Subject: All-wheel-drive robotic mower for our web shop

Hello,

We sell garden machines online and need an all-wheel-drive robotic lawn mower for owners with up to 3,000 m² of hilly lawn. They set it up themselves, without laying a boundary wire. We plan 30,000 a year at a factory cost of no more than €550.

It should mow the full 3,000 m² within 24 hours, charging included, and climb wet-grass slopes of 30 degrees. The owner sets the cutting height from the phone, anywhere from 25 to 90 mm. It runs on 18 V, draws 75 W on average and mows for 2.3 hours on a charge. Our dock exists already: the mower drives in nose first and meets two contacts 116 mm apart, 150 to 165 mm above the ground, which supply 5 A.

One person has to lift it out of the parcel, so keep it under 16 kg and within 850 x 600 x 300 mm. Parcel handling gives it shocks of up to 25 g inside the packing. Water damage and dead batteries cause most of our returns. It must therefore withstand a hose (IPX5), and the owner must be able to change the battery and the blades with hand tools, without opening the sealed electronics.

It has to pass EN 50636-2-107. The blades must stop when somebody lifts the machine, and the stop button must work even if the software hangs. The button takes a 200 N push, the nose 150 N, and whatever keeps feet from the blades 100 N from the front.

How you build it and who makes the parts is up to you.

Regards,
Product management

---

## What the hill and the lawn ask for

At the 16 kg limit, a 30 degree slope pulls back with 16 × 9.81 × 0.5 = 78 N. Rolling in grass, taken as 0.15 of the wheel load, adds 20 N. The wheels must push with about 98 N.

With every wheel driven, the slope needs a grip of tan 30° = 0.58. If only two wheels drove and carried 60% of the weight, it would need at least 0.96, too much for wet grass.

For the area, I choose 0.45 m/s and a cut of about 350 mm. With 15% overlap that mows 480 m² an hour, so 3,000 m² takes 6.2 hours, or three charges.

## Layout

| Question | Chosen | Rejected |
|---|---|---|
| Wheels | Two driven in front, one driven and steered behind | Four fixed driven wheels: they scrub the turf in turns. Rear castor: no drive on it |
| Cutting | Two staggered discs | One 350 mm disc: 92 mm longer fore and aft than the pair, and nearly twice the energy to brake at equal tip speed and thickness |
| Height | Deck on parallel links, raised by a screw | Upright slides: a bump at the deck's edge cocks them, and clippings pack in |
| Battery | Own box under the nose | Inside the electronics tub: each change would break the main seal |

With the rear wheel turned across, the mower pivots about the middle of its front axle.

## Two blade circles that overlap

The discs lie 170 mm apart across the mower and 78 mm along it, so their centres are 187 mm apart. The blades are 18 mm wide and end 68 + 21.5 = 89.5 mm out, so their corners run at √(89.5² + 9²) = 90 mm radius. The circles overlap by 10 mm in width and still clear each other by 7 mm, or by 4 mm if two swinging blades turn their corners out to 91.3 mm. The cut is 350 mm wide.

At 2,800 rpm the tips reach 26 m/s. Light swinging blades pull with only about 15 N each and fold back from a stone. Each motor bolts to an aluminium plate that faces the disc's draught.

The links are 140 mm long and take the deck from 20 to 100 mm. The lift pushes the upper one 45 mm from its pivot through a yoke that only rests on its nut, so the ground can raise the deck from its setting up to the top position.

## Noticing a lift

Three wheels always touch the ground, so the mower needs no springing for that. It does need to notice hands. A body on one centre pin and one rear wheel would fall sideways, so it stands on two fins of the front axle housing, 250 mm apart. Lifted, the axle drops 6.6 mm in slotted caps and its magnet leaves a sensor. The rear spindle drops 5 mm and does the same.

The axle can also swing 3 degrees, which lets one front wheel hang 442 × sin 3° = 23 mm below the other.

With half the weight on one front wheel, the weakest shaft section, the flatted end at its shoulder, sees 78 N × 35 mm / 86 mm³ = 32 MPa in bending. The notch there, the drive's torque and the nut's preload come on top; its fatigue is still to be worked out.

## Drives against their loads

| Axis | Needs | Has |
|---|---|---|
| All wheels | 98 N | 2 × 5.5 Nm / 0.112 m + 2 Nm / 0.048 m = 140 N rated |
| Steering, on the spot | 78 N × 74 mm / 4 = 1.4 Nm at full grip | 2.4 Nm rated |
| Deck lift | 16 N × 140 / 45 = 50 N, about 60 N with the push of the leads | 250 N |
| Discs | To be measured in tall grass | 0.22 Nm each, rated |

Steering and lift use worm gearmotors, which hold without current. Moulded lugs stop the steering at ±95 degrees.

## Water out, owner in

The main board sits in a tub under a lid with 17 screws. A 3 mm cord in a 2.3 mm groove is squeezed by 23%. A membrane lets the tub breathe. The pack hangs in its own box: four hatch screws, a plug and two strap screws free it. Each blade has one screw.

The rear motor's lead runs up the hollow spindle and twists there as the wheel steers. Each cutter lead has a free loop of 150 mm for the deck's travel. The shell's leads end in two sealed plugs, so the shell comes off without opening the lid.

The stop button moves two magnets. Hall sensors read them, and comparators clear a latch ahead of every motor bridge, with no software between. After 3 mm the button's rim lands on the shell, which takes the push. Satellite positioning and a stereo camera replace the boundary wire.

## Pieces at 30,000 a year

| Pieces | Material | Process and what it asks |
|---|---|---|
| Shell, panel, stop key, wheel covers | ASA, for sunlight | Injection moulded; the shell is painted and needs slides for its lamp windows |
| Tub, lid, hatch | ABS | Injection moulded |
| Axle halves, links, bracket, carrier, steering gear, discs | PA6-GF30 | Injection moulded; the holes for the link pins are cored, then reamed |
| Battery box, combs, deck guard | PP-GF30 | Injection moulded |
| Bumper, skirt, rims | PP | Injection moulded; a TPE tyre is moulded over each rim |
| Fork, camera housing, disc hubs | Aluminium A380 | Die cast; only fits, clamping faces and threads are machined |
| Motor plates; blades; strap | Aluminium 5052; stainless 420; stainless 304 | Stamped |
| Spindle; wheel hubs | Stainless 303; sintered stainless | Turned; pressed and sintered |
| Gaskets | Foam | Die cut |

The €550 decides several of these. One link moulding serves twice, and one comb fits both sides. The steering gear is moulded with its hub and its stop instead of being cut from steel. Motors, pack, bearings, standard screws, camera and receiver modules are bought.

## Building it

The tub comes first, then the lift motor, front axle, steering head, rear fork and deck. The cutter motors go into their guard from above on the bench, because their leads leave sideways. Board, battery box and lid follow, then the finished shell, combs, skirt and bumper. Wheels, discs and battery go on last.

## Check against the brief

- **Size and mass:** met as drawn, 741 x 513 x 267 mm within 850 x 600 x 300 mm and 14.5 kg under 16 kg. The missing brakes must fit into the remaining 1.5 kg.
- **3,000 m² in 24 hours:** met by calculation. 6.2 hours of mowing and two charges of about 2.5 hours make some 11 hours; turns come on top.
- **30 degrees:** thrust met, 140 N against 98 N. Grip and sideways stability to be tested. Holding there without current: missed.
- **Cutting height:** range met, 20 to 100 mm for the 25 to 90 mm asked; setting it from the phone is to be tested.
- **18 V and 2.3 hours:** 18 V met. The average draw of 75 W is to be measured. The running time is to be tested: 180 Wh / 75 W = 2.4 hours leaves only 4% to spare, with a new pack. An aged one falls short, so the draw must fall or the pack grow.
- **Dock:** position met, contacts 116 mm apart that reach up to 164 mm, in the band of 150 to 165 mm. The 5 A are the full rating of the shell plug's poles; their heating has to be worked out.
- **No boundary wire:** sensors fitted; navigation and set-up by the owner to be tested.
- **IPX5 and EN 50636-2-107:** to be tested.
- **Battery and blades by the owner:** met, with hand tools and the tub closed.
- **Blades stop when lifted:** sensors fitted at the front axle and the rear spindle; to be tested.
- **Stop without software:** provided in hardware; to be tested with the controller halted.
- **Nose, 150 N:** about 14 MPa at the root of the bumper's stop post; to be tested.
- **Guard, 100 N:** about 29 MPa in an inner finger of the comb, pushed at its tip; the two outer fingers, which hang on its 3 mm web alone, and the screws are to be tested.
- **Stop button, 200 N:** to be tested.
- **25 g in the parcel:** the battery strap reaches about 155 MPa under the pack's weight, below its yield of about 205 MPa; strap and mower are to be tested.
- **€550:** not costed; that must be done before release, brakes included.

Some weak spots stay open. The bumper's 10 mm of travel doesn't cushion a hit at full speed, so the camera has to slow the mower first. If it misses obstacles in tests, the bumper needs more travel. Switched off, nothing brakes the wheels, so it mustn't be parked on a slope. But a pack can also run flat on the hill, so before release all three drive motors need brakes that close without current and hold the mower on 30 degrees, within the average of 75 W. The model doesn't have these brakes yet. Still to be worked out are each brake's torque, for 78 N at the ground in all, the power that keeps it open, and its room: behind each front gearmotor only 7 mm are free before the bosses of the axle's inner screws, and the rear brake has to fit into the hub motor. The rear lead's life in twist needs a cycle test. The rising deck guard passes the left comb by an estimated 1.4 mm; tolerances and play are still to be added up, and the gap is to be checked on the first mouldings.

design.py (build123d, millimetres) builds the pieces and their assembly, and ends with product, the parts list, where each made piece names the folder of its shop programs. Its other words: bodies: what moves as one, the first standing still; joins: how the copies of a body hold; joints: a tree, each at 0 in the pose drawn; stops: copies that meet at the end of a range; loops: pins that close a linkage; couples: gears, screws, belts and cables; rolls: how it runs on the floor; springs: their two ends; cables: drawn only; order: each copy with the way it comes from, and how far; show: about six seconds of the product at work; along: threaded on before the wire is fixed; yearly: how many are made in a year; spec: the ratings, loads, sizes and flows of such a product; drives: what moves each axis. Part 1 of 4:

FILE: design.py
"""All-wheel-drive robotic lawn mower: two driven front wheels on a swinging axle, a driven and steered rear wheel, two floating razor discs."""
import math
from functools import cache

from build123d import *

# x runs from nose to tail, from the front axle; the mower's left is -y.

# ---------------------------------------------------------------- skin; the crisp creases of the nose and spine are left sharp
SKIN = 3  # wall
HEM_Z = 110
# x, crown z, spine edge y and z, chamfer foot y and z, z at SHOULDER_Y
BACK = [(-250, 126, 52, 123.5, 60, 122.3, 106), (-200, 149, 60, 146, 70, 144.3, 129), (-150, 171, 72, 167, 85, 163.5, 152),
        (-100, 192, 85, 187, 100, 180.5, 170), (-50, 209, 96, 202, 112, 193, 179), (0, 222, 103, 213, 120, 204, 183),
        (50, 232, 107, 222, 125, 212, 186), (100, 239, 109, 227, 129, 218, 188), (150, 242, 109, 229, 131, 220, 188),
        (200, 243, 108, 229, 131, 221, 188), (250, 243, 108, 229, 131, 221, 188), (300, 243, 107, 229, 130, 220, 188),
        (350, 241, 104, 227, 127, 218, 187), (400, 237, 96, 224, 118, 215, 182), (450, 230, 82, 219, 102, 211, 172),
        (500, 216, 62, 208, 80, 202, 158)]
SHOULDER_Y, BACK_EDGE_Y = 177, 262
# y, then (x, z) over the inner face of a wheel arch
ARCH = [(115, [(-150, 150), (-110, 165), (-78, 174), (-45, 182), (-10, 190), (30, 199), (70, 206), (110, 210), (155, 205)]),
        (140, [(-160, 146), (-120, 165), (-88, 179), (-56, 192), (-20, 202), (20, 210), (62, 216), (105, 218), (152, 208)]),
        (165, [(-170, 135), (-135, 156), (-104, 181), (-74, 202), (-35, 217), (8, 225), (52, 226), (97, 219), (148, 186)]),
        (190, [(-175, 122), (-144, 151), (-120, 182), (-88, 211), (-44, 233), (2, 241), (48, 236), (92, 220), (142, 168)]),
        (215, [(-180, 108), (-153, 148), (-132, 186), (-98, 224), (-52, 252), (-2, 263), (46, 252), (88, 222), (138, 156)]),
        (240, [(-185, 96), (-161, 146), (-142, 190), (-106, 236), (-58, 272), (-4, 288), (46, 274), (86, 228), (136, 148)]),
        (265, [(-190, 86), (-168, 144), (-150, 194), (-112, 246), (-62, 288), (-6, 308), (46, 292), (86, 236), (136, 142)])]
ARCH_HEEL = ((38, 231, 230), (0.47, 0.88, 0.05))
# the band round the nose and over the wheels: lower edge, ridge
BAND = [((-232, 0, 105), (-222, 0, 139)), ((-227, 60, 105), (-217, 55, 139)), ((-211, 120, 105), (-203, 105, 140)),
        ((-184, 176, 105), (-180, 145, 143)), ((-153, 221, 105), (-156, 179, 149)), ((-128, 252, 113), (-139, 194, 161)),
        ((-110, 258, 148), (-123, 197, 183)), ((-98, 258, 182), (-101, 196, 205)), ((-73, 258, 209), (-72, 196, 226)),
        ((-37, 258, 229), (-35, 196, 241)), ((5, 258, 237), (5, 197, 246)), ((47, 258, 225), (44, 196, 239)),
        ((84, 254, 205), (82, 192, 228)), ((122, 248, 180), (122, 186, 212)), ((160, 240, 156), (162, 178, 196))]
FLANK = [(249.5, 90), (246, 158), (231.5, 186), (223, 250), (200, 330)]
UPPER_PLAN = [(60, 178), (130, 178), (200, 178), (270, 178), (320, 178), (362, 175), (401, 160), (440, 127), (468, 76), (479, 0)]
# the lower step, from the wheel to the tail: band top, ledge edge, ledge root
STEP = [((100, 228, 131), (100, 207, 151), (100, 170, 170)), ((160, 228, 131), (160, 207, 151), (160, 170, 170)),
        ((225, 228, 131), (225, 207, 151), (225, 170, 170)), ((290, 228, 131), (287, 207, 151), (280, 170, 170)),
        ((352, 216, 131), (340, 195, 152), (325, 163, 170)), ((405, 183, 131), (385, 163, 153), (362, 140, 170)),
        ((450, 128, 131), (426, 114, 153), (398, 98, 170)), ((475, 66, 131), (452, 58, 153), (422, 50, 170)),
        ((483, 0, 131), (461, 0, 153), (430, 0, 170))]
# blends: radius, then a point near each edge. Band top; root of the arches, shoulder, root of the ledge, heel of the arches
BAND_BLEND = (6, [(483, 0, 131)])
BLENDS = [(6, [(8, 131, 202)]), (4, [(478, 0, 223), (462, 88, 213), (316, 178, 187)]), (3, [(259, 179, 166), (481, 0, 133)]), (3, [(70, 214, 226)])]
# under the skin, the corners of band top, shoulder, heel, outer band and crest of the arches are rounded
ROOM_BLEND = (SKIN, [(480, 0, 130), (475, 0, 221), (459, 88, 211), (313, 175, 186), (137, 177, 184), (110, 191, 201), (68, 212, 224),
                     (-35, 222, 233), (-106, 236, 171), (-120, 244, 132), (-41, 197, 236)])
WELL_PLAN = [(-140, 208), (30, 208), (92, 184), (140, 184), (140, 300), (-140, 300)]
WHEEL_ARCH = [(-101, 183), (-75, 211), (-40, 230), (5, 236), (46, 227), (83, 206), (111, 175), (123, 138), (127, 105)]
ARCH_FRONT = [(-122, 100), (-118, 116), (-107, 159)]
# outlines: (x, y) in plan, or (y, z) from the front for lamps, notch, bezel and snout; a third number is a corner radius; a half outline is mirrored
SCOOP = [(-178, 43), (-124, 52), (-78, 67, 20), (33, 67, 8)]
SCOOP_Z, APRON_X, APRON_SLOPE = 187, -75, 0.256
VENT = [(-109, 98, 1), (-97, 121, 20), (-76, 137, 25), (-20, 139), (95, 131, 1.5), (95, 126, 1.5), (0, 121), (-50, 113)]
VENT_AT, VENT_SLOPE = (-107, 0, 170.5), 0.2
LAMP_TOP = [(83, 130), (125, 131), (163, 135), (188, 141), (201, 151), (207, 166)]
LAMP_FOOT = [(209, 166), (214, 134), (200, 122, 12), (186, 119), (77, 119, 5), (77, 130, 5)]
LAMP_CORE = [(79.5, 127.6, 2.8), (125, 128.6), (163, 132.5, 100), (189, 138.5, 25), (205, 151, 0.5), (206.5, 138, 8), (195, 124.5, 15), (184, 121.5, 25), (79.5, 121.5, 2.8)]
LAMP_SUNK, LAMP_BAR, LAMP_BACK, LIGHT_LEAD = 1.8, 0.6, 4.4, (-206, 90, 127)
NOTCH = [(85, 109), (73, 118)]
CONTACT_AT, CONTACT_Y, CONTACT_SLOPE, CONTACT_T = (-186.5, 0, 150.5), 58, 0.44, 2
CONTACT_SEAT = (46, 12)
PUCK_X, PUCK_D, NECK_D, PUCK_TOP, NECK_TOP, PUCK_HEM = 122, 149, 141, 267, 250, 247.5
DASH = [(160, 46), (213, 92, 14), (324, 87, 16), (338, 32, 90)]
DASH_Z, PANEL_END, PANEL_TOP, PANEL_R = 226, 289.5, 244.5, 390
KEYPAD, KEYPAD_Z, FILM_T = (217, 273, -45, 45, 7), 241.3, 0.5
SCREEN = (223, 245, -31, 31, 2)
KEY_X, KEY_YS, KEY, SWITCH_H, KEY_GAP = 260, (-28.5, -9.5, 9.5, 28.5), (11, 13), 2, 0.3
# a tongue round the key mat is squeezed in a groove under the panel, and keeps the rain off the board
KEY_SEAL, KEY_FRAME, KEY_GROOVE, KEY_TONGUE, MAT_T = (19, 78, 4), 4.8, (1.6, 3), (2, 1.4), 1.2
STOP_TOP, STOP_TRAVEL, STOP_GUIDE, STOP_X = 251, 3, 19, 311  # travel and guides
STOP_FIELD, STOP_FIELD_DEEP, STOP_SEAT = [(296, 33, 3), (323, 41, 3)], 0.6, STOP_TOP - 3
STOP_POSTS, STOP_MAGNETS = [(STOP_X, -38), (STOP_X, 38)], [(STOP_X, -54), (STOP_X, 54)]  # a magnet outboard of each post reads a press at that end
RAIN_X, RAIN_Z, RAIN_SEAT, RAIN_PITCH = 418, 231, (22, 32), 10
BUMPER_CENTRE, BUMPER_R, BUMPER_SEAM, BUMPER_TOP, BUMPER_TRAVEL = 143, 385, 84, 109.4, 10  # it travels until it is flush with the shell
SKIRT_X, SKIRT_SHOULDER, SKIRT_HEM = 126, 99, [(120, 49), (320, 49), (332, 63), (388, 63), (396, 76), (520, 76)]
SKIRT_PLAN = [(126, 254), (185, 254), (245, 254), (305, 253), (365, 239), (420, 202), (465, 137), (490, 68), (496.5, 0)]
SKIRT_FACET, SKIRT_BLEND = [((SKIRT_X, 248.5, SKIRT_SHOULDER), (-0.3, 1, 0.03)), ((SKIRT_X, 256.5, 55), (-0.3, 0.8, 1))], 4
BRUSH_Y, BRUSH_ROWS, BRUSH_SCREW_ZS = 229, [(91, 14.5), (75, 16.5), (59, 19.5)], (67, 83)
CAMERA_X, CAMERA_END, TRAY_Z, CAMERA_WALL = -72, 30, 189, 2.5
LENS_Y, LENS_Z, TOF_Y, TOF_Z = 30.5, 215, -7, 237
BEZEL = [(64.5, 195, 5), (64.5, 216, 5), (45, 252.5, 4)]
SNOUT, SNOUT_DEPTH = [(60, 200.5, 12), (36.5, 250, 8)], 8
BEZEL_SCREWS = [(s * y, z) for y, z in ((57.5, 200), (42.5, 247.5)) for s in (-1, 1)]
HOOD_SCREWS = [(-59.5, 232), (59.5, 232)]
# three points on each facet of the hood's +y half: roof, brow, cheek, rear corner
HOOD = [((-73, 0, 258.5), (45, 0, 250), (45, 68, 250)), ((-89, 0, 255.5), (-73, 0, 258.5), (-73, 50, 258.5)),
        ((-73, 53, 258.5), (41, 69, 250), (-67, 74, 225)), ((41, 69, 250), (68, 48, 248), (50, 66, 236))]
HOOD_BLEND = (4, [(-16, 61, 254), (-81, 53, 257)])

# ---------------------------------------------------------------- wheels
AXLE_Z, WHEEL_R, TYRE_R, RIM_R, WHEEL_IN, WHEEL_W, LUGS, SPOKES = 112, 112, 102, 97.5, 194, 54, 18, 5
REAR_X, REAR_R, REAR_W, HUB_MOTOR_D, REAR_LUGS = 403, 48, 74, 76, 8

# ---------------------------------------------------------------- fixings
WALL = 2.5
CREASE = 30  # where walls of a stiff plastic turn by more than this, the inside corner has a radius of half the wall
PILOT4, CLEAR4, BOSS4 = 3.1, 4.4, 8  # 3.9 screws for plastics
PILOT3, CLEAR3, BOSS3 = 2.3, 3.3, 6  # 2.9 screws for plastics
SEAT_GRIP, PLUG_GRIP, CRUSH, LEAD_IN = 0.03, 0.04, 0.12, 0.5
MOTOR_HOLE, SIGNAL_HOLE, PACK_HOLE, SOCKET_D = 18, 14, (10, 18), 16  # each hole passes the plugs of its leads
GASKET_T, GASKET_SET = 2, 0.6  # foam, squeezed by 30% against hard stops
GASKET_GAP = GASKET_T - GASKET_SET
CAMERA_Z = TRAY_Z + GASKET_GAP

# ---------------------------------------------------------------- chassis
TUB, TUB_WALL, FLOOR_Z, RIM_Z, FLANGE, FLANGE_T = [(-58, 80, 16), (-10, 138, 16), (365, 138, 40), (450, 66, 30)], 3, 126, 174, 15, 4
TUNNEL_X, TUNNEL_Z, DECK_WELL, ROOF_Z = 32, 150, (72, 300, -122, 122, 16), 168
DOME, LID_Z, LID_TOP = [(40, 80, 20), (108, 131, 30), (360, 131, 40), (449, 62, 30)], 177, 212
LID_SCREWS = [(-68, 0), *((x, s * y) for x, y in ((-68, 55), (-50, 105.5), (5, 148), (100, 148), (200, 148), (300, 148), (410, 113), (460, 30)) for s in (-1, 1))]
SHELL_SCREWS, SHELL_SEAT_Z = [(x, s * 148) for x in (64, 340) for s in (-1, 1)], 184
NOSE_SCREWS, NOSE_SEAT_Z = [(-150, -118), (-150, 118)], 141
SKIRT_SCREWS = [(x, s * y) for x, y in ((165, 218), (290, 218), (399, 175)) for s in (-1, 1)]
NOSE_PLATE = [(-202, 42, 20), (-176, 125), (-150, 170, 12), (-124, 170, 12), (-104, 96, 20), (-35, 92, 5)]
BAY, BAY_Z, BAY_SCREWS = (-140, -38, -81, 81, 6), 62, [(-48, y) for y in (-66, -24, 24, 66)]
HATCH_SCREWS = [(x, s * 84) for x in (-128, -52) for s in (-1, 1)]
PACK, PACK_X, PACK_SOCKET = (78, 120, 52), -96, (45, -28, 18)  # ten 21700 cells, 5S2P
PACK_Z = FLOOR_Z - 3 - GASKET_GAP - PACK[2]
STRAP_T, STRAP_W, STRAP_Y, STRAP_Z = 1, 20, 70, 110
BUMPER_POSTS, BUMPER_SPRING_Y, BUMPER_SPRING = [(-188, 0), (-140, -154), (-140, 154)], 32, (-208, -178)
BUMPER_LAPS, BUMPER_MAGNET = [(-202, 70), (-188, 70)], (-176, 112)  # a magnet in each wing
COMB_X, COMB_Y, COMB_PITCH, COMB_SCREWS = 52, 133, 21.5, [(x, y) for x in (-8, 8) for y in (-11, -32)]
PIVOT_X, PIVOT_D, CAP_Y = 23, 10, 13
AXLE_HALF, AXLE_END, WAIST, MOTOR_FACE, MOTOR_D, MOTOR_PCD = 26, 180, 15, 170, 42, 35  # flange of a 42 mm planetary gearbox
AXLE_SCREWS = [(sx * x, sy * y) for x, y in ((14, 52), (30, 162)) for sx in (-1, 1) for sy in (-1, 1)]
AXLE_LEAD_Y, SPRING_Y, SPRING_TOP, AXLE_DRAINS = 42, 95, 167, (32, 66, 104, 148, 173)
# the mower stands on two fins of the axle; off the ground the axle drops, and a wheel drops into a hollow by swinging about the other fin
ROCK, FIN_Y, FIN_T, FIN_TOP, AXLE_POST = 3, 125, 3.4, TUNNEL_Z - AXLE_Z, 36
GUIDE_FIN_Y, GUIDE_FIN_TOP, GUIDE_FIN_PLAY = 82, FIN_TOP - 2, 0.3  # two lower fins run between both walls of the tunnel
AXLE_DROP = (FIN_Y + 1.2) * math.sin(math.radians(ROCK)) - FIN_TOP * (1 - math.cos(math.radians(ROCK)))
BOARD_AT, BOARD_SIZE = (223, -16, 180), (150, 196)
BOARD_HOLES = [(x, y) for x in (-69, 0, 69) for y in (-28, 90)] + [(-69, -90), (-15, -90)]
BOARD_REST = (296.5, -96)
SINK_AT, SINK, SINK_SCREWS = (254, -86), (56, 50), [(sx * 35, sy * 20) for sx in (-1, 1) for sy in (-1, 1)]
DASH_BOARD_AT, DASH_BOARD, DASH_HOLES = (246, 0, 229), (78, 104), [(sx * 30, sy * 46) for sx in (-1, 1) for sy in (-1, 1)]
PANEL_SCREWS = [(x, s * 70) for x in (225, 275) for s in (-1, 1)]
NECK_SCREW_R, DOME_SCREW_R, RECEIVER_Z, RECEIVER_HOLES = 55, 52, 250, [(-22, -22), (22, 22)]
CAMERA_SCREWS = [(x, s * 56) for x in (-58, 20) for s in (-1, 1)]
COMPUTER_Z, COMPUTER_HOLES = 232, [(x, s * 30) for x in (-38, 18) for s in (-1, 1)]
MODULE_HOLES = [(-22, 232), (22, 232)]
SENSOR_BOARD, SENSOR_HOLES, SENSOR_PLUG, SENSOR_REACH = (34, 20), [(-12, -5), (-12, 5)], (-1, 6), 13.5
BUMPER_SENSOR_Z, STOP_SENSOR_Z, AXLE_SENSOR_Z, STEER_SENSOR_Y, STEER_SENSOR_Z = 130, 218.2, 154.5, 36, 192
DASH_DRAINS = [(x, s * y) for x, y in ((297, 25), (326, 20)) for s in (-1, 1)]
# where the leads plug into the main board, from its middle
PLUGS = {"battery": (-64, 62), "pack sense": (-64, 75), "dock": (-64, 40), "front lift": (-66, 28), "camera": (-66, 16), "right bumper": (-66, 0), "left light": (-66, -13), "left bumper": (-66, -40),
         "right light": (-52, 84), "lift": (-6, 74), "antenna": (-30, 20), "panel": (24, 84), "rain": (66, 8), "steering": (64, 30), "steering sensor": (66, 58), "rear lift": (66, -8),
         "left drive": (12, -39), "right drive": (31, -39), "rear drive": (50, -39), "left cutter": (-4, -80), "right cutter": (66, -80)}
AXLE_GROMMET, PACK_GROMMET, CUTTER_GROMMETS, NOSE_GROMMET = (52, 62), (-47, 45), [(128, -100), (165, 109)], (-22, -84)
CAMERA_LEAD, PUCK_LEAD, DASH_LEAD, RADIO_AT = (5, 0), (165, 0), (250, 62), (-3, 40)
TUB_GROMMETS = [*((AXLE_GROMMET[0], s * AXLE_GROMMET[1], FLOOR_Z) for s in (-1, 1)), *((*at, ROOF_Z) for at in CUTTER_GROMMETS)]
LID_SOCKETS, PLUG_OUTLET = [(-22, 84, LID_Z), (358, 50, LID_TOP)], (26, 10)  # all leads of the shell end in two sealed plugs on the lid
BREATHER_AT, BREATHER_HOLE, BREATHER = (175, -60), 9, (19, 0.3)  # a membrane under the shell lets the sealed tub breathe

# ---------------------------------------------------------------- steering
MODULE, GEAR_TEETH, PINION_TEETH, GEAR_W = 1.25, 51, 17, 8
STEER_MOTOR_X = REAR_X - MODULE * (GEAR_TEETH + PINION_TEETH) / 2
SHELF_Z, SHELF_T, TUBE_Z, LEG_Z = 177, 3, 120, 141
# worm gearmotors of the sizes 5840 and 4632: gearbox, from its end to the shaft, tapped holes, their thread, motor with encoder
STEER_WORM = dict(box=(40, 58, 35), end=20, holes=[(x, y) for x in (-14, 14) for y in (14, -28)], thread=4, motor=(31, 67))
LIFT_WORM = dict(box=(32, 46, 25), end=15, holes=[(x, y) for x in (-9, 9) for y in (9, -24)], thread=3, motor=(24.4, 43))
WORM_SHAFT, WORM_FLAT, WORM_PILOT, PINION_W = 8, 3.5, 12, 9
STEER_LEGS = [(-32, 35), (-14, -35), (26, -35), (26, 35)]
FORK_IN, FORK_OUT, CROWN_Z, FORK_HEM, FORK_PADS = 43, 48, 107, REAR_R - 10, REAR_R + 13
SPINDLE_D, SPINDLE_PLAY, SPINDLE_BORE, COLLAR_D, COLLAR, SPINDLE_FLAT, SPINDLE_TOP = 20, 0.04, 11, 24, (118, 131), 8.5, 196
STEER_BEARING, GEAR_BEARING = (20, 37, 9), (25, 37, 7)  # 6904 round the spindle, 6805 round the gear's hub
WHEEL_BEARING, WHEEL_BEARING_Z, BEARING_CAP_HIGH = (12, 21, 5), 3.5, 13.5  # 6801
GEAR_Z, GEAR_WEB, HUB_END = SHELF_Z + SHELF_T + 3, 3, SHELF_Z + SHELF_T - GEAR_BEARING[2]
REAR_DROP, RING_MAGNET = 5, (20, 30, 3)  # off the ground the spindle slides down through the gear, until its circlip lands on the hub
FLAT_Z, CLIP_Z = HUB_END - 1, GEAR_Z + GEAR_WEB + REAR_DROP
CLIP_GROOVE = (19, 1.3)  # DIN 471, 20
# a lug under the gear meets two on the shelf just past full lock, so the rear lead can't wind up
STEER_STOP, STEER_LUG_R, STEER_LUG_SPAN, STEER_LUG_HIGH = 95, (24, 28), 20, 2.5
# the seal grips the lead at the spindle's foot; the lead twists along the bore and leaves it over a countersunk mouth
SPINDLE_SEAL_Z, SPINDLE_SEAL_LONG, SPINDLE_MOUTH = CROWN_Z + 7, 8, 15

# ---------------------------------------------------------------- deck; its heights count from the blades
CUT_HEIGHT, CUT_RANGE = 80, (20, 100)
LINK, LINK_X, LINK_Z, LINK_RISE, LINK_HALF, EYE_D, PIN_D, DECK_PIN_Z = 140, 86, 130, 23, 38, 14, 6, 33
CHEEK_IN, CHEEK_OUT = 38.8, 43
PIN_LENGTH, PIN_HEAD, PIN_GROOVE = 90, (10, 2), (5, 0.8, 86.8)
PIN_CLIP = (5, 11, 0.7, 4.1)  # DIN 6799, 5: bore, outside, thickness, gap
PIN_PLAY, PIN_CORE = 0.04, 5.6  # eyes and cheeks are cored, then reamed
DISCS, GUARD_R, GUARD_GATE, PLATE_Z = [(-54, -85), (24, 85)], 100, (40, -25), 17
CUTTER_D, CUTTER_H, CUTTER_PCD, MOTOR_PLATE = 58, 34, 48, (112, 2.5)
DISC_R, BLADE_R, BLADES, HUB_PCD = 77.5, 68, 6, 25
BLADE, BLADE_HOLE, BLADE_TIP = (35, 18, 0.6), 6.3, 21.5
BLADE_SCREW = dict(head=(11, 2.4), shoulder=(6, 1.3), thread=(4, 6), relief=(3.1, 1.1), socket=(2.5, 1.6))
CARRIER_SCREW_R, CARRIER_SCREW_AT, PLATE_TURNS = 41, 20, (180, 0)
BRACKET_SCREWS = [(x, s * 52) for x in (82, 100) for s in (-1, 1)]
LIFT_ARM, LIFT_AT, GUIDE_AT, LIFT_PITCH, NUT_HALF = 45, (125, 80), (102, 86), 1.25, 10
YOKE, YOKE_AT, YOKE_SLOT = (22, 10, 16), (2, -21), (14.4, PIN_D + 0.1)  # its place counts from the lead screw
COVER_TOP, COVER_SCREWS = 164, [(102, 105), (125, 105)]
# Each cutter lead has a service loop from the notch in the carrier's collar to its grommet. The grommet stands outboard of the notch,
# so the loop folds flat onto the guard as the deck rises, clear of the links and of the well's rim
CUTTER_LOOP = 150
# places and directions along each loop at CUT_HEIGHT: its lower leg and bend, from the motor's axis at the outlet's height; its upper leg, from the grommet
CUTTER_LOOPS = [([(-74, 8, 0, (-7, -6, 0)), (-84, -14, 9, (1, -8, 6))], (-16, -12, -31, (7, 2, 3))),
                ([(-85, 0, 0, (-1, 0, 0)), (-109, 11, 15, (-3, 7, 9))], (-20, -1, -33, (9, 5, 9)))]


def link_angle(height):
    return math.asin((height + DECK_PIN_Z - LINK_Z) / LINK)


def nut_z(height):
    """The shelf of the lift nut, on which the yoke rests."""
    return LINK_Z + LINK_RISE + LIFT_ARM * math.sin(link_angle(height)) - (YOKE[2] - YOKE_SLOT[1] + PIN_D) / 2


DECK_X = LINK_X + LINK * math.cos(link_angle(CUT_HEIGHT))

# ---------------------------------------------------------------- modelling aids
CUT, KEEP = Mode.SUBTRACT, Mode.INTERSECT
SIDES = (-1, 1)


def tan(degrees):
    return math.tan(math.radians(degrees))


def both(half):
    """A whole outline from its +y half."""
    return [*half, *[(p[0], -p[1], *p[2:]) for p in reversed(half) if p[1]]]


def flipped(shape):
    return shape.mirror(Plane.XZ)


def blended(shape, radius, points):
    """Rounds the edges nearest to the points and to their mirror images."""
    edges = [min(shape.edges(), key=lambda edge: edge.distance_to((x, s * y, z))) for x, y, z in points for s in SIDES]
    return shape.solid().fillet(radius, list(dict.fromkeys(edges)))


def on_level(edges, z):
    return [edge for edge in edges if all(abs((edge @ t).Z - z) < 1e-4 for t in (0, 0.5, 1))]


def creases(shape, hollow):
    """The sharp edges of a solid: its inside corners if hollow, else its outside ones."""
    sides = {}
    for face in shape.faces():
        for edge in face.edges():
            sides.setdefault(edge, []).append((edge, face.normal_at(edge @ 0.5)))
    return [a[0] for a, *others in sides.values() for b in others if a[1].cross(b[1]).dot(a[0] % 0.5) * (-1 if hollow else 1) > math.sin(math.radians(CREASE))]


def rounded(shape, radius, edges):
    return shape.solid().fillet(radius, edges)


def curve(points, steps=None):
    return Edge.make_spline([Vector(p) for p in points], parameters=steps or list(range(len(points))))


def closed(*runs):
    """A wire from runs of points: two make a line, more a spline; lines close the gaps."""
    edges = []
    for run, following in zip(runs, (*runs[1:], runs[0])):
        if len(run) > 1:
            edges.append(curve(run) if len(run) > 2 else Edge.make_line(*run))
        if (Vector(run[-1]) - Vector(following[0])).length > 1e-6:
            edges.append(Edge.make_line(run[-1], following[0]))
    return Wire(edges)


def sunk(grid, depth):
    """A net of points moved to the inside of the surface through it, with mitred creases between its rows."""
    grid, out = [[Vector(p) for p in row] for row in grid], []
    for j, row in enumerate(grid):
        out.append([])
        for i, p in enumerate(row):
            along = row[min(i + 1, len(row) - 1)] - row[max(i - 1, 0)]
            ways = [along.cross(grid[k + 1][i] - grid[k][i]).normalized() for k in (j - 1, j) if 0 <= k < len(grid) - 1]
            out[-1].append(p - (ways[0] + ways[-1]) * (depth / (1 + ways[0].dot(ways[-1]))))
    return out


def level(row, z):
    return [Vector(p.X, p.Y, z) for p in row]


def tiers(rows, depth, floor, top, steps=None):
    """A solid ruled between outlines that run anticlockwise, closed flat at floor and top."""
    rows = sunk(rows, depth)
    rows = [level(rows[0], floor), *rows, level(rows[-1], top)]
    return Solid.make_loft([Wire([curve(r, steps), Edge.make_line(r[-1], r[0])]) for r in rows], ruled=True)


def back(depth):
    """All that lies under the bonnet, spine and shoulders."""
    grid = []
    for x, crown, yi, zi, yo, zo, z in BACK:
        wing = [(x, yo, zo), (x, SHOULDER_Y, z), (x, BACK_EDGE_Y, z + max((z - zo) / (SHOULDER_Y - yo) * 1.15, -0.6) * (BACK_EDGE_Y - SHOULDER_Y))]
        half = [(x, yi / 2, crown - (crown - zi) / 4), (x, yi, zi), *wing]
        grid.append([*[(x, -y, z) for x, y, z in reversed(half)], (x, 0, crown), *half])
    columns = sunk(list(zip(*grid)), depth)
    sections = []
    for (x, *_), row in zip(BACK, zip(*columns)):
        row = [Vector(x, p.Y, p.Z) if x in (BACK[0][0], BACK[-1][0]) else p for p in row]
        left, right = (Edge.make_spline(part, parameters=steps) for part, steps in ((row[:3], [0, 0.6, 1]), (row[8:], [0, 0.4, 1])))
        corners = [row[-1], (x, row[-1].Y, 60), (x, row[0].Y, 60), row[0]]
        sections.append(Wire([left, Edge.make_line(row[2], row[3]), curve(row[3:8]), Edge.make_line(row[7], row[8]), right, *(Edge.make_line(a, b) for a, b in zip(corners, corners[1:]))]))
    return Solid.make_loft(sections)


def arch(depth):
    rows = sunk([[(x, y, z) for x, z in points] for y, points in ARCH], depth)
    for k in (0, -1):
        rows[k] = [Vector(p.X, ARCH[k][0], p.Z) for p in rows[k]]
    return Solid.make_loft([closed(r, [(r[-1].X, y, 70), (r[0].X, y, 70)]) for r, (y, _) in zip(rows, ARCH)])


def nose(depth):
    low = [Vector(p) for p in both([a for a, _ in reversed(BAND)])]
    ridge = [Vector(p) for p in both([b for _, b in reversed(BAND)])]
    band = tiers([low, [b + (b - a) * 0.3 for a, b in zip(low, ridge)]], depth, 80, 320)
    side = Wire.make_polygon([(-300, s * y, z) for s, rows in ((1, FLANK), (-1, FLANK[::-1])) for y, z in rows])
    flanks = Solid.extrude(Face(side.offset_2d(-depth, Kind.INTERSECTION) if depth else side), (460, 0, 0))
    (x, y, z), (u, v, w) = ARCH_HEEL
    for s in SIDES:
        flanks = flanks.split(Plane((x, s * y, z), z_dir=(u, s * v, w)).offset(-depth), Keep.BOTTOM)
    return band & flanks


def upper(depth):
    plan = both(UPPER_PLAN)[::-1]
    rows = sunk([[(x, y, 188) for x, y in plan], [(x, y, 300) for x, y in plan]], depth)[0]
    steps = [sum(math.dist(a, b) for a, b in zip(plan[:k], plan[1:])) for k in range(len(plan))]
    leaning = [level(sunk([rows, level(rows, 300)], (z - 188) * tan(2))[0], z) for z in (84, 300)]
    return Solid.make_loft([Wire([curve(r, steps), Edge.make_line(r[-1], r[0])]) for r in leaning], ruled=True)


def step(depth):
    rows = [both([row[k] for row in STEP])[::-1] for k in range(3)]
    foot = level(sunk([rows[0], [(x, y, 300) for x, y, _ in rows[0]]], -1.6)[0], 86)
    rows = sunk([foot, *rows], depth)
    rows = [level(rows[0], 86), *rows[1:3], level(rows[3], STEP[0][2][2] - depth * 1.1)]
    front = STEP[0][0][0] + depth
    rows = [[Vector(front, p.Y, p.Z) if k in (0, len(r) - 1) else p for k, p in enumerate(r)] for r in rows]
    return Solid.make_loft([closed(r) for r in rows], ruled=True)


@cache
def body(depth):
    """The shell's outer form as one solid, or what lies depth inside it."""
    right = arch(depth)
    form = (back(depth).fuse(right, flipped(right)) & nose(depth).fuse(upper(depth))).fuse(step(depth) if depth else blended(step(0), *BAND_BLEND))
    for radius, points in () if depth else BLENDS:
        form = blended(form, radius, points)
    return form


def wheel_well(side):
    outline = closed(*([(x, side * 170, z) for x, z in run] for run in (ARCH_FRONT[:2], ARCH_FRONT[2:], WHEEL_ARCH)))
    return Solid.extrude(Face(outline), (0, side * 100, 0)) & slab(sided(WELL_PLAN, side), 90, 250, 1, 1.5)


def rect(x0, x1, y0, y1, r=0):
    return [(x0, y0, r), (x1, y0, r), (x1, y1, r), (x0, y1, r)]


def pad(x, y, long, wide, r=0):
    return rect(x - long / 2, x + long / 2, y - wide / 2, y + wide / 2, r)


def across(half):
    """A whole outline from its half on the + side of its first coordinate."""
    return [*half, *[(-p[0], *p[1:]) for p in reversed(half)]]


def sided(points, side):
    return [(p[0], side * p[1], *p[2:]) for p in points]


def ring(count, radius, start=0, at=(0, 0)):
    return [(at[0] + radius * math.cos(a), at[1] + radius * math.sin(a)) for a in (math.radians(start + 360 * k / count) for k in range(count))]


def hexagon(flats):
    return ring(6, flats / math.sqrt(3))


def shifted(points, at):
    return [(p[0] + at[0], p[1] + at[1], *p[2:]) for p in points]


def plan(points, z=0, grow=0):
    """The sketch of an outline with rounded corners at height z, grown all round."""
    if sum(a[0] * b[1] - b[0] * a[1] for a, b in zip(points, [*points[1:], points[0]])) < 0:
        points = points[::-1]
    corners = []
    for k, p in enumerate(points):
        before, here, after = (Vector(q[0], q[1], z) for q in (points[k - 1], p, points[(k + 1) % len(points)]))
        u, v = (here - before).normalized(), (after - here).normalized()
        turn = math.atan2(u.cross(v).Z, u.dot(v))
        out = (Vector(u.Y, -u.X) + Vector(v.Y, -v.X)).normalized()
        here += out * (grow / math.cos(turn / 2))
        if len(p) > 2 and p[2]:
            r = max(p[2] + math.copysign(1, turn) * grow, 0.3)
            back_off = r * abs(math.tan(turn / 2))
            corners.append((here - u * back_off, here - out * math.copysign(r / math.cos(turn / 2) - r, turn), here + v * back_off))
        else:
            corners.append((here,))
    edges = []
    for corner, following in zip(corners, [*corners[1:], corners[0]]):
        if len(corner) > 1:
            edges.append(Edge.make_three_point_arc(*corner))
        edges.append(Edge.make_line(corner[-1], following[0]))
    return Face(Wire(edges))


def slab(points, root, tip, draft=1.0, grow=0):
    """An outline at height root, drawn to height tip and narrowing by its draft."""
    ends = [plan(points, root, grow), plan(points, tip, grow - abs(tip - root) * tan(draft))]
    return Solid.make_loft([f.outer_wire() for f in ends], ruled=True) if draft else Solid.extrude(ends[0], (0, 0, tip - root))


def peg(at, root, tip, d, draft=0.0):
    """A boss or a core pin, d across at its root."""
    place, high = Plane((at[0], at[1], root), x_dir=(1, 0, 0), z_dir=(0, 0, tip - root)), abs(tip - root)
    return Solid.make_cone(d / 2, d / 2 - high * tan(draft), high, place) if draft else Solid.make_cylinder(d / 2, high, place)


def pegs(points, root, tip, d, draft=0.0):
    return [peg(p, root, tip, d, draft) for p in points]


def pilots(points, mouth, end, d):
    """Cored holes for screws that form their own thread."""
    return pegs(points, mouth, end, d, 0.6)


def bosses(points, root, tip, d, draft=0.7):
    """Bosses that are d across at their tips."""
    return pegs(points, root, tip, d + 2 * abs(tip - root) * tan(draft), draft)


def rod(start, end, d):
    return Solid.make_cylinder(d / 2, math.dist(start, end), Plane(start, z_dir=Vector(end) - Vector(start)))


def profile(points):
    """The sketch of a half section (r, z), to revolve about z."""
    return Face(Wire.make_polygon([(r, 0, z) for r, z in points]))


def turned(points, at=(0, 0)):
    return Solid.revolve(profile(points), 360, Axis.Z).moved(Location((at[0], at[1], 0)))


def side_view(points, y0=-300, y1=300):
    """An outline (x, z) drawn along y."""
    return Solid.extrude(Face(Wire.make_polygon([(x, y0, z) for x, z in points])), (0, y1 - y0, 0))


def front_view(points, root, tip, draft=0.0, grow=0):
    """An outline (y, z) drawn along x."""
    return slab(points, root, tip, draft, grow).moved(Plane.YZ.location)


def ramp(at, slope, lift=0):
    """A plane through at that rises along x; lift moves it along its normal."""
    return Plane(at, z_dir=(-slope, 0, 1)).offset(lift)


def above(solid, plane):
    return solid.split(plane, Keep.TOP)


def below(solid, plane):
    return solid.split(plane, Keep.BOTTOM)


def round_about(solids, count):
    return [s.rotate(Axis.Z, 360 * k / count) for k in range(count) for s in solids]


def lead_in(d, mouth, way, at=(0, 0)):
    """The chamfer at the mouth of a hole that runs up (1) or down (-1) from there."""
    return peg(at, mouth, mouth + way * 2 * LEAD_IN, d + 2 * LEAD_IN, 45)


def bearing_seat(d, mouth, floor, bored):
    """A seat for an outer ring: cored with draft, then bored to a light press fit."""
    return peg((0, 0), mouth, floor, d - SEAT_GRIP) if bored else peg((0, 0), mouth, floor, d - 0.5, 0.6)


def sensor_screws(x, y, turn):
    """The screws of a sensor board whose Hall element lies at x, y."""
    return [tuple(Vector(u - SENSOR_REACH, v).rotate(Axis.Z, turn) + Vector(x, y))[:2] for u, v in SENSOR_HOLES]


def pack_hole(root, tip, grow=0, draft=0, at=PACK_GROMMET):
    return slab(pad(*at, *PACK_HOLE, PACK_HOLE[0] / 2 - 0.2), root, tip, draft, grow)


def flatted(d, flat, root, tip, twice=False, draft=0.0):
    """A shaft with a flat (or two) at that distance from its axis."""
    return peg((0, 0), root, tip, d, draft) & slab(rect(-flat if twice else -d, flat, -d, d), root, tip, draft)


def gear(teeth, backlash=0.15):
    """The sketch of a 20 degree involute spur gear with a tooth on +x."""
    pitch, angle = MODULE * teeth / 2, math.radians(20)
    base, root, tip = pitch * math.cos(angle), pitch - 1.25 * MODULE, pitch + MODULE
    half = lambda r: (math.pi * MODULE - backlash) / 4 / pitch + math.tan(angle) - angle - math.tan(a := math.acos(min(base / r, 1))) + a
    start, edges = max(base, root), []
    radii = (start, (start + tip) / 2, tip)
    spot = lambda r, k, side: (r * math.cos(t := 2 * math.pi * k / teeth + side * half(r)), r * math.sin(t), 0)
    for k in range(teeth):
        up, down = [spot(r, k, -1) for r in radii], [spot(r, k, 1) for r in radii[::-1]]
        gap = [down[-1], *([spot(root, k, 1), spot(root, k + 1, -1)] if base > root else []), spot(start, k + 1, -1)]
        edges += [Edge.make_three_point_arc(*up), Edge.make_line(up[-1], down[0]), Edge.make_three_point_arc(*down), *(Edge.make_line(a, b) for a, b in zip(gap, gap[1:]))]
    return Face(Wire(edges))


# ---------------------------------------------------------------- shell and what it carries
def scoop(grow=0):
    pocket, bay = (slab(both(SCOOP), SCOOP_Z + 70, floor, 5, grow + 70 * tan(5)) for floor in (SCOOP_Z - 40, SCOOP_Z - grow))
    corners = bay - rounded(bay, SKIN / 2 + grow, on_level(bay.edges(), SCOOP_Z - grow))
    return (pocket & scoop_floor(-grow)) - above(corners, Plane((APRON_X + 5, 0, SCOOP_Z), z_dir=(1, 0, -0.5)))


def scoop_floor(lift):
    """All that lies above the apron and the camera's floor."""
    knee = APRON_X - lift * APRON_SLOPE / 2
    return side_view([(-200, SCOOP_Z + lift + (-200 - knee) * APRON_SLOPE), (knee, SCOOP_Z + lift), (60, SCOOP_Z + lift), (60, 280), (-200, 280)])


def vent(grow=0, lift=0, draft=2):
    """The pocket of the right bonnet insert: its walls lean out from a sloping floor."""
    rows = [[(v.X, v.Y, VENT_AT[2] + lift + rise + (v.X - VENT_AT[0]) * VENT_SLOPE) for v in e.positions([0, 0.5, 1])]
            for rise in (0, 30) for e in plan(VENT, 0, grow + rise * tan(draft)).outer_wire().order_edges()]
    edges = [Edge.make_line(a, c) if (Vector(a) + Vector(c) - Vector(b) * 2).length < 1e-6 else Edge.make_three_point_arc(a, b, c) for a, b, c in rows]
    pocket = Solid.make_loft([Wire(edges[:len(edges) // 2]), Wire(edges[len(edges) // 2:])], ruled=True)
    return rounded(pocket, SKIN / 2 + grow / 2, pocket.faces().filter_by(GeomType.PLANE).sort_by(Axis.Z)[0].edges())


def lamp(grow=0, start=-260, end=-105):
    """The right headlight's window, drawn along x."""
    top = plan([*LAMP_TOP[:1], *[(y, z, r) for (y, z), r in zip(LAMP_TOP[1:-1], (400, 150, 25, 25))], LAMP_TOP[-1], *LAMP_FOOT], start, grow)
    return Solid.extrude(top, (0, 0, end - start)).moved(Plane.YZ.location)


def contact_pocket(y, grow=0, lift=0):
    long, wide = CONTACT_SEAT
    return above(slab(pad(CONTACT_AT[0], y, long, wide, wide / 2 - 0.5), 175, 130, 0.6, grow), ramp(CONTACT_AT, CONTACT_SLOPE, lift))


def rain_outline():
    return pad(RAIN_X, 0, *RAIN_SEAT, RAIN_SEAT[0] / 2 - 0.5)


def shell_pockets(grow):
    right, floor = vent(grow, -grow), DASH_Z - grow
    dash = slab(both(DASH), floor, 260, -2, grow) + peg((PUCK_X, 0), floor, 260, NECK_D + 2 * grow, -2)
    return [scoop(grow), rounded(dash, SKIN / 2 + grow, on_level(dash.edges(), floor)), slab(rain_outline(), RAIN_Z - grow, 250, -2, grow),
            right, flipped(right), *(contact_pocket(s * CONTACT_Y, grow, -grow) for s in SIDES)]


def shell_room():
    """The hollow under the skin. The pockets of camera, panel and rain sensor hang in it on rounded roots"""
    room, pockets = blended(body(SKIN), *ROOM_BLEND), shell_pockets(SKIN)
    for pocket in pockets[:3]:
        room -= pocket
        room = rounded(room, SKIN / 2, [edge for edge in creases(room, False) if pocket.distance_to(edge @ 0.5) < 0.01 and body(SKIN).shell().distance_to(edge @ 0.5) < 0.01])
    return room.cut(*pockets[3:])


def stop_sensor_screws():
    return [p for s, at in zip(SIDES, STOP_MAGNETS) for p in sensor_screws(*at, -90 * s)]

@cache
def shell_blank():
    """The shell before its slide opens the headlight windows."""
    posts = [(SKIRT_SCREWS, HEM_Z - 1, 150), (NOSE_SCREWS, NOSE_SEAT_Z, 170), (SHELL_SCREWS, SHELL_SEAT_Z, 225)]
    room = shell_room().cut(*(boss - pilot for at, z, top in posts for boss, pilot in zip(bosses(at, top, z, BOSS4), pilots(at, z - 1, top + 1, PILOT4))))
    with BuildPart() as shell:
        add(above(body(0), Plane.XY.offset(HEM_Z)).cut(*shell_pockets(0)))
        add([peg((PUCK_X, 0), DASH_Z - 1, RECEIVER_Z - 1, 14, 3), *bosses(STOP_POSTS, DASH_Z - 1, DASH_Z + STOP_GUIDE, 11.4), *bosses(stop_sensor_screws(), DASH_Z - 1, DASH_Z + 3.8, BOSS3)])
        add(room, mode=CUT)
        add(bosses(stop_sensor_screws(), DASH_Z - 2, STOP_SENSOR_Z + 1.6, BOSS3))
        add([*pilots(stop_sensor_screws(), STOP_SENSOR_Z + 1, DASH_Z + 2.4, PILOT3), *pegs(DASH_DRAINS, DASH_Z - 4, DASH_Z + 1, 5)], mode=CUT)
        add([wheel_well(1), wheel_well(-1), front_view(across([(90, 100), *NOTCH]), -250, -205)], mode=CUT)
        add([peg((PUCK_X, 0), DASH_Z - 4, RECEIVER_Z - 4, 9, 3),
             *pegs(CAMERA_SCREWS, SCOOP_Z - 4, SCOOP_Z + 1, 3.4), peg(CAMERA_LEAD, SCOOP_Z - 4, SCOOP_Z + 1, SIGNAL_HOLE),
             *pegs([*PANEL_SCREWS, *ring(3, NECK_SCREW_R, 60, (PUCK_X, 0))], DASH_Z - 4, DASH_Z + 1, CLEAR3),
             *pegs([PUCK_LEAD, DASH_LEAD], DASH_Z - 4, DASH_Z + 1, SIGNAL_HOLE), *pegs(STOP_POSTS, DASH_Z + STOP_GUIDE + 1, DASH_Z - 4, 7.7, 0.6),
             slab(pad(RAIN_X, 0, 9, 19, 4), RAIN_Z - 4, RAIN_Z + 1, 0),
             *(slab(pad(CONTACT_AT[0], s * CONTACT_Y, 21.6, 5.2, 1), 135, 165, -0.6) for s in SIDES)], mode=CUT)
    return shell.part


def make_shell():
    with BuildPart() as shell:
        add(shell_blank())
        add([lamp(), flipped(lamp())], mode=CUT)
    return shell.part


@cache
def make_headlight(side):
    with BuildPart() as lens:
        add((nose(LAMP_SUNK) & lamp(-0.2)).fuse(body(SKIN + 0.15) & lamp(2)))
        add(front_view(LAMP_CORE, -260, -105) & nose(LAMP_BAR))
        add(nose(LAMP_BACK), mode=CUT)
    return lens.part if side > 0 else flipped(lens.part)


def make_light_strip(side):
    strip = (nose(LAMP_BACK + 0.1) & front_view(rect(86, 182, 121, 129), -260, -105)) - nose(LAMP_BACK + 1.7)
    return strip if side > 0 else flipped(strip)


@cache
def make_bonnet_insert(side):
    dish = [(-101, 103), (-92, 121), (-73, 133), (-20, 135), (40, 130.5), (40, 128.5), (0, 124.5), (-50, 117)]
    floor = lambda grow, rise: Wire.make_polygon([(v.X, v.Y, VENT_AT[2] + rise + (v.X - VENT_AT[0]) * VENT_SLOPE) for v in (e @ 0 for e in plan(dish, 0, grow).outer_wire().order_edges())])
    with BuildPart() as insert:
        add(vent(-0.2, 0.05) & body(0))
        add([Solid.make_loft([floor(-0.5, 2), floor(2.5, 16)], ruled=True), slab([(44, 127), (88, 127.6), (88, 129.8), (44, 132.2)], 195, 215, 1) & body(2)], mode=CUT)
    return insert.part if side > 0 else flipped(insert.part)


def make_contact_seat():
    with BuildPart() as seat:
        add(below(contact_pocket(0, -0.15, 0.02), ramp(CONTACT_AT, CONTACT_SLOPE, 2.4)))
        add(below(slab(pad(CONTACT_AT[0], 0, 21.6, 5.2, 1), 165, CONTACT_AT[2] - 9, 0.6), ramp(CONTACT_AT, CONTACT_SLOPE, 1)))
        add([slab(pad(CONTACT_AT[0], 0, 16, CONTACT_T + 0.08), 130, 170, 0), below(slab(pad(CONTACT_AT[0], 0, 17, 2.6), 140, 160, 0.6), ramp(CONTACT_AT, CONTACT_SLOPE, -0.2))], mode=CUT)
    return seat.part


def contact_outline():
    """The blade in side view about its seat, with a tang for its lead."""
    seat = lambda x: 2.4 * math.hypot(1, CONTACT_SLOPE) + x * CONTACT_SLOPE
    return [(-17, seat(-17)), (-8, seat(-8)), (-8, -11), (-3.15, -11), (-3.15, -19, 1), (3.15, -19, 1), (3.15, -11), (8, -11), (8, seat(8)), (17, seat(17)),
            (15, 12.5, 1), (5, 9.5, 2), (0, 14, 2), (-8, 13, 6), (-16, 6, 6)]


def make_contact():
    with BuildPart() as contact:
        extrude(plan(contact_outline()), CONTACT_T, dir=(0, 0, 1))
    return contact.part


def make_rain_sensor():
    with BuildPart() as cup:
        add(slab(shifted(rain_outline(), (-RAIN_X, 0)), 0, 6, 1, -0.15))
        fillet(cup.edges().group_by(Axis.Z)[-1], 1.5)
        add(slab(pad(0, 0, 15, 25, 7), 6.1, 3, 20), mode=CUT)
        add(pegs([(0, s * RAIN_PITCH / 2) for s in SIDES], -1, 4, 3.1), mode=CUT)
    return cup.part


ELECTRODE = [(0, -9), (1.3, -9), (1.5, -8.6), (1.5, 0), (2.75, 0), (2.75, 1.4), (2.2, 2), (0, 2)]


def make_electrode():
    with BuildPart() as pin:
        revolve(profile(ELECTRODE), Axis.Z)
    return pin.part


# ---------------------------------------------------------------- camera
def make_camera_tray():
    outline = both([(-124, 50, 8), (-78, 65.5, 20), (32, 65.5, 7)])
    with BuildPart() as tray:
        add(slab(outline, 160, 200, 0.6) & scoop_floor(0))
        add(scoop_floor(TRAY_Z - SCOOP_Z), mode=CUT)
        add(pegs(CAMERA_SCREWS, TRAY_Z - 1, CAMERA_Z, 5.6))
        add([*pegs(CAMERA_SCREWS, SCOOP_Z - 1, CAMERA_Z + 1, 3.4), peg(CAMERA_LEAD, SCOOP_Z - 1, CAMERA_Z + 1, SIGNAL_HOLE)], mode=CUT)
    return tray.part


def make_camera_gasket():
    foot = rect(CAMERA_X, CAMERA_END, -62, 62, 2)
    with BuildPart() as gasket:
        extrude(plan(foot), GASKET_T)
        add([slab(rect(CAMERA_X + 6, CAMERA_END - 6, -50, 50, 3), 0, GASKET_T, 0), *pegs(CAMERA_SCREWS, 0, GASKET_T, 5.8)], mode=CUT)
    return gasket.part


def camera_form(depth):
    """The camera housing: upright sides, sloping cheeks and a roof that falls to the rear."""
    form = slab(rect(CAMERA_X + (5 if depth else 0), CAMERA_END - depth, -62 + depth, 62 - depth), CAMERA_Z - bool(depth), 260, 1.5)
    for at, way in [((CAMERA_X, 0, 251), (0.075, 0, 1)), *(((0, s * 61, 222), (0, s * 0.84, 0.54)) for s in SIDES)]:
        form = below(form, Plane(at, z_dir=way).offset(-depth))
    return form


def camera_window():
    return front_view(across([(46, 204, 8), (46, 220, 8), (32, 243, 5)]), CAMERA_X - 1, CAMERA_X + 8, 3)


@cache
def camera_casting():
    ties = [slab(pad(x, y * 1.05, 8.4, 6), 240, CAMERA_Z - 2, 1.2) for x, y in CAMERA_SCREWS]
    with BuildPart() as housing:
        add(camera_form(0))
        add(front_view(across([(64.5, CAMERA_Z), (63.5, 233), (47, 252.5)]), CAMERA_X, CAMERA_X + 6) & slab(rect(CAMERA_X - 5, CAMERA_X + 6, -70, 70), CAMERA_Z, 260, 1))
        add([slab(pad(x, s * 62.5, 3.2, 5.6), CAMERA_Z, 221, 1.2) for x in range(-56, 20, 6) for s in SIDES])
        add(camera_form(CAMERA_WALL).cut(*bosses(CAMERA_SCREWS, 240, CAMERA_Z - 2, 6.4, 1.2), *ties, *bosses(COMPUTER_HOLES, 252, COMPUTER_Z, 6, 2), slab(rect(-20, 8, -20, 20), 252, COMPUTER_Z + 9, 3)), mode=CUT)
    return housing.part


def make_camera_housing():
    with BuildPart() as housing:
        add(camera_casting())
        add(camera_window(), mode=CUT)
        add([*(rod((CAMERA_X, y, z), (CAMERA_X + 8, y, z), 2.5) for y, z in BEZEL_SCREWS + HOOD_SCREWS),
             *pegs(CAMERA_SCREWS, CAMERA_Z, CAMERA_Z + 11, 3), *pegs(COMPUTER_HOLES, COMPUTER_Z, COMPUTER_Z + 8, 3)], mode=CUT)
    return housing.part


def make_bezel():
    """Built with z pointing out of the camera's face."""
    with BuildPart() as bezel:
        add([slab(across(BEZEL), 0, WALL, 1), slab(across(SNOUT), 1, SNOUT_DEPTH, 2)])
        add(slab(across(SNOUT), -1, SNOUT_DEPTH - 3.2, 2, -2), mode=CUT)
        add(slab(across(SNOUT), SNOUT_DEPTH + 1, SNOUT_DEPTH - 1.5, 1, -1.5), mode=CUT)
        add(bosses(MODULE_HOLES, SNOUT_DEPTH - 2, -6, BOSS3))
        add([*pegs(BEZEL_SCREWS, -1, 4, 2.8), *pegs([(s * LENS_Y, LENS_Z) for s in SIDES], 0, 9, 17), peg((TOF_Y, TOF_Z), 0, 9, 10),
             slab(pad(-TOF_Y, TOF_Z, 7, 10, 1), 0, 9, 0), *pilots(MODULE_HOLES, -7, 3.5, PILOT3)], mode=CUT)
    return bezel.part


def make_camera_window():
    with BuildPart() as window:
        extrude(plan(across(SNOUT), 0, -1.75), 1.5, dir=(0, 0, 1))
    return window.part


def make_camera_module():
    with BuildPart() as module:
        add(slab(across([(42, 206, 3), (42, 222, 3), (29, 241, 3)]), -7.6, -6, 0))
        add([*(turned([(0, -6), (8, -6), (8, 5.5), (5, 5.5), (4.5, 4.5), (0, 5.8)], (s * LENS_Y, LENS_Z)) for s in SIDES),
             turned([(0, -6), (4.5, -6), (4.5, 5.5), (2.8, 5.5), (2.4, 4.8), (0, 5.6)], (TOF_Y, TOF_Z - 0.5)), slab(pad(-TOF_Y, TOF_Z - 0.5, 5.5, 8), -6, 5.5, 0)])
        add(pegs(MODULE_HOLES, -8, -5, CLEAR3), mode=CUT)
    return module.part


def make_vision_computer():
    with BuildPart() as computer:
        add([slab(rect(-43, 23, -35, 35, 3), COMPUTER_Z - 1.6, COMPUTER_Z, 0), slab(rect(-32, 12, -24, 24, 2), COMPUTER_Z - 9, COMPUTER_Z + 9, 0)])
        add(pegs(COMPUTER_HOLES, COMPUTER_Z - 2, COMPUTER_Z + 1, 3.4), mode=CUT)
    return computer.part


def hood_form(depth):
    form = slab(rect(-100, 80, -90, 90), 215, 270, 0)
    for facet in {tuple((x, s * y, z) for x, y, z in f) for s in SIDES for f in HOOD[2:]} | set(HOOD[:2]):
        a, b, c = map(Vector, facet)
        way = (b - a).cross(c - a)
        form = below(form, Plane(a, z_dir=way * math.copysign(1, way.Z)).offset(-depth))
    return form


@cache
def hood_blank():
    tab = [(57.8, 229.6), (75, 226), (60, 260), (55, 260), (56, 233)]
    lean = side_view([(CAMERA_X - WALL, 220), (CAMERA_X - WALL, 235), (CAMERA_X - WALL - 0.5, 262), (CAMERA_X, 262), (CAMERA_X, 220)])
    with BuildPart() as hood:
        add(blended(hood_form(0), *HOOD_BLEND))
        add(blended(hood_form(2.2), HOOD_BLEND[0] - 2.2, HOOD_BLEND[1]).cut(*(front_view([(s * y, z) for y, z in tab], CAMERA_X - 5, CAMERA_X + 1) & lean for s in SIDES), slab(rect(20, 21.8, -36, 36), 252, 244.2, 1)), mode=CUT)
        add(side_view([(-89, 256.5), (-88.5, 253.5), (-76, 228), (-67, 224.5), (70, 240), (110, 240), (110, 200), (-110, 200), (-110, 256.5)]), mode=CUT)
        add([slab(sided([(31, 59.4), (31, 61.4), (41, 61.4), (66, 42), (64.5, 40.5), (40.3, 59.4)], s), 252, 232.5, 0.6) & hood_form(1) for s in SIDES])
        add(peg((PUCK_X, 0), 230, 260, PUCK_D + 0.6, 1), mode=CUT)
    return hood.part


def make_hood():
    with BuildPart() as hood:
        add(hood_blank())
        add([rod((CAMERA_X - WALL - 1, y, z), (CAMERA_X + 1, y, z), 2.8) for y, z in HOOD_SCREWS], mode=CUT)
    return hood.part


# ---------------------------------------------------------------- antenna, panel and stop key
PUCK_GASKET = (66, 70.3)  # one under the neck and one under the dome


def make_puck_neck():
    r, floor, towers = NECK_D / 2, DASH_Z + WALL, dome_screws()
    rebate, seat = PUCK_GASKET[0] - 0.3, DASH_Z + GASKET_GAP
    with BuildPart() as neck:
        revolve(profile([(7.3, DASH_Z), (rebate - 0.2, DASH_Z), (rebate, seat), (r - 0.3, seat), (r + 0.3, NECK_TOP), (r - 2, NECK_TOP), (r - 2.7, seat + WALL), (rebate - 1.2, seat + WALL),
                         (rebate - 2.7, floor), (7.3, floor)]), Axis.Z)
        fillet([edge for edge in creases(neck.part, True) if edge.center().Z > seat + 0.1], WALL / 2)
        add([*bosses(towers, floor - 1, PUCK_HEM, 11.5, 1), *bosses(ring(3, NECK_SCREW_R, 60), floor - 1, DASH_Z + 10, BOSS3), *bosses(RECEIVER_HOLES, floor - 1, RECEIVER_Z, BOSS3)])
        add([*pegs(towers, DASH_Z - 1, NECK_TOP - 5, 8, 1), *pegs(towers, NECK_TOP - 6, NECK_TOP, CLEAR3), *pilots(ring(3, NECK_SCREW_R, 60), DASH_Z - 1, DASH_Z + 8.5, PILOT3),
             *pilots(RECEIVER_HOLES, RECEIVER_Z + 1, RECEIVER_Z - 10, PILOT3), *pegs(RECEIVER_HOLES, DASH_Z - 1, RECEIVER_Z - 12, 3.8, 1), peg((PUCK_LEAD[0] - PUCK_X, 0), DASH_Z - 1, floor + 1, SIGNAL_HOLE + 4)], mode=CUT)
    return neck.part


def dome_screws():
    return [(-x, y) for x, y in ring(3, DOME_SCREW_R, 30)]


def make_puck_dome():
    r, edge = PUCK_D / 2, 254

    def cap(depth, foot):
        arc = Edge.make_three_point_arc((0, 0, PUCK_TOP - depth), (r / 2, 0, PUCK_TOP - depth - (PUCK_TOP - edge) / 4), (r - depth - 0.4, 0, edge - depth * 0.8))
        corners = [arc @ 1, (r - depth, 0, foot), (0, 0, foot), arc @ 0]
        return Solid.revolve(Face(Wire([arc, *(Edge.make_line(a, b) for a, b in zip(corners, corners[1:]))])), 360, Axis.Z)

    with BuildPart() as dome:
        add(cap(0, PUCK_HEM))
        fillet(dome.edges().filter_by(GeomType.CIRCLE).filter_by_position(Axis.Z, edge - 0.1, edge + 0.1), 1.5)
        land = turned([(r - 7, edge + 2), (r - 6.5, NECK_TOP + GASKET_GAP), (r, NECK_TOP + GASKET_GAP), (r, edge + 2)])
        add(cap(WALL, PUCK_HEM - 2).cut(land, *bosses(dome_screws(), PUCK_TOP, PUCK_HEM, BOSS3)), mode=CUT)
        add(pilots(dome_screws(), NECK_TOP - 4, NECK_TOP + 6.5, PILOT3), mode=CUT)
    return dome.part


def make_puck_gasket():
    with BuildPart() as gasket:
        with BuildSketch():
            Circle(PUCK_GASKET[1])
            Circle(PUCK_GASKET[0], mode=CUT)
        extrude(amount=GASKET_T)
    return gasket.part


def make_receiver():
    with BuildPart() as receiver:
        add([slab(pad(0, 0, 52, 52, 4), 0, 1.6, 0), slab(pad(0, 0, 35, 35, 4), 1.6, 8, 0)])
        add(pegs(RECEIVER_HOLES, -1, 2, CLEAR3), mode=CUT)
    return receiver.part


def keys(root, tip, grow, draft=0):
    return [slab(pad(KEY_X, y, *KEY, 3), root, tip, draft, grow) for y in KEY_YS]


MAT_TOP = KEYPAD_Z - 2 - KEY_GROOVE[1]


def key_band(wide, root, tip, draft=1):
    """A closed band round the keys, that wide at its root."""
    line = pad(KEY_X, 0, *KEY_SEAL)
    return slab(line, root, tip, draft, wide / 2) - slab(line, root, tip, -draft, -wide / 2)


def make_panel():
    def form(depth):
        walls = slab(both(DASH), DASH_Z - bool(depth), 250, 1, -0.3 - depth) & slab(rect(150, PANEL_END - depth, -100, 100), DASH_Z - 2, 250, 1)
        crown = rod((140, 0, PANEL_TOP - PANEL_R), (300, 0, PANEL_TOP - PANEL_R), 2 * (PANEL_R - depth))
        cover = (walls & crown) - peg((PUCK_X, 0), DASH_Z - 2, 250, NECK_D + 1 + 2 * depth, -2)
        if depth:
            cover = rounded(cover, depth / 2, [edge for edge in creases(cover, False) if edge.center().Z > DASH_Z])
        return cover - slab(rect(*KEYPAD), KEYPAD_Z - depth, 250, -3, depth)

    holes = shifted(DASH_HOLES, DASH_BOARD_AT)
    with BuildPart() as panel:
        add(form(0))
        add(form(2).cut(*bosses(PANEL_SCREWS, 245, DASH_Z - 2, BOSS3), *bosses(holes, 245, DASH_BOARD_AT[2] + 1.6, BOSS3)), mode=CUT)
        add(slab(rect(150, 300, -100, 100), DASH_Z - 1, DASH_Z + GASKET_GAP, 0).cut(*pegs(PANEL_SCREWS, DASH_Z - 2, DASH_Z + 2, BOSS4)), mode=CUT)
        add(key_band(KEY_FRAME, KEYPAD_Z - 1, MAT_TOP))
        add(key_band(KEY_GROOVE[0], MAT_TOP, MAT_TOP + KEY_GROOVE[1]), mode=CUT)
        add([slab(rect(*SCREEN), 235, 245, 0, 0.2), *keys(235, 245, 0.3), *pilots(PANEL_SCREWS, DASH_Z - 1, DASH_Z + 9, PILOT3), *pilots(holes, DASH_Z, DASH_Z + 13, PILOT3)], mode=CUT)
    return panel.part


def make_panel_gasket():
    def form(depth):
        return (slab(both(DASH), 0, GASKET_T, 0, -0.3 - depth) & slab(rect(150, PANEL_END - depth, -100, 100), 0, GASKET_T, 0)) - peg((PUCK_X, 0), 0, GASKET_T, NECK_D + 1 + 2 * depth)

    with BuildPart() as gasket:
        add(form(0))
        add(form(4.5), mode=CUT)
    return gasket.part


def make_keypad_film():
    with BuildPart() as film:
        extrude(plan(rect(*KEYPAD), 0, -0.3), FILM_T, dir=(0, 0, 1))
        add([slab(rect(*SCREEN), -1, 1, 0, 1.9), *keys(-1, 1, 0.3)], mode=CUT)
    return film.part


def make_display_window():
    with BuildPart() as window:
        extrude(plan(rect(*SCREEN), 0, 1.7), 0.55, dir=(0, 0, 1))
    return window.part
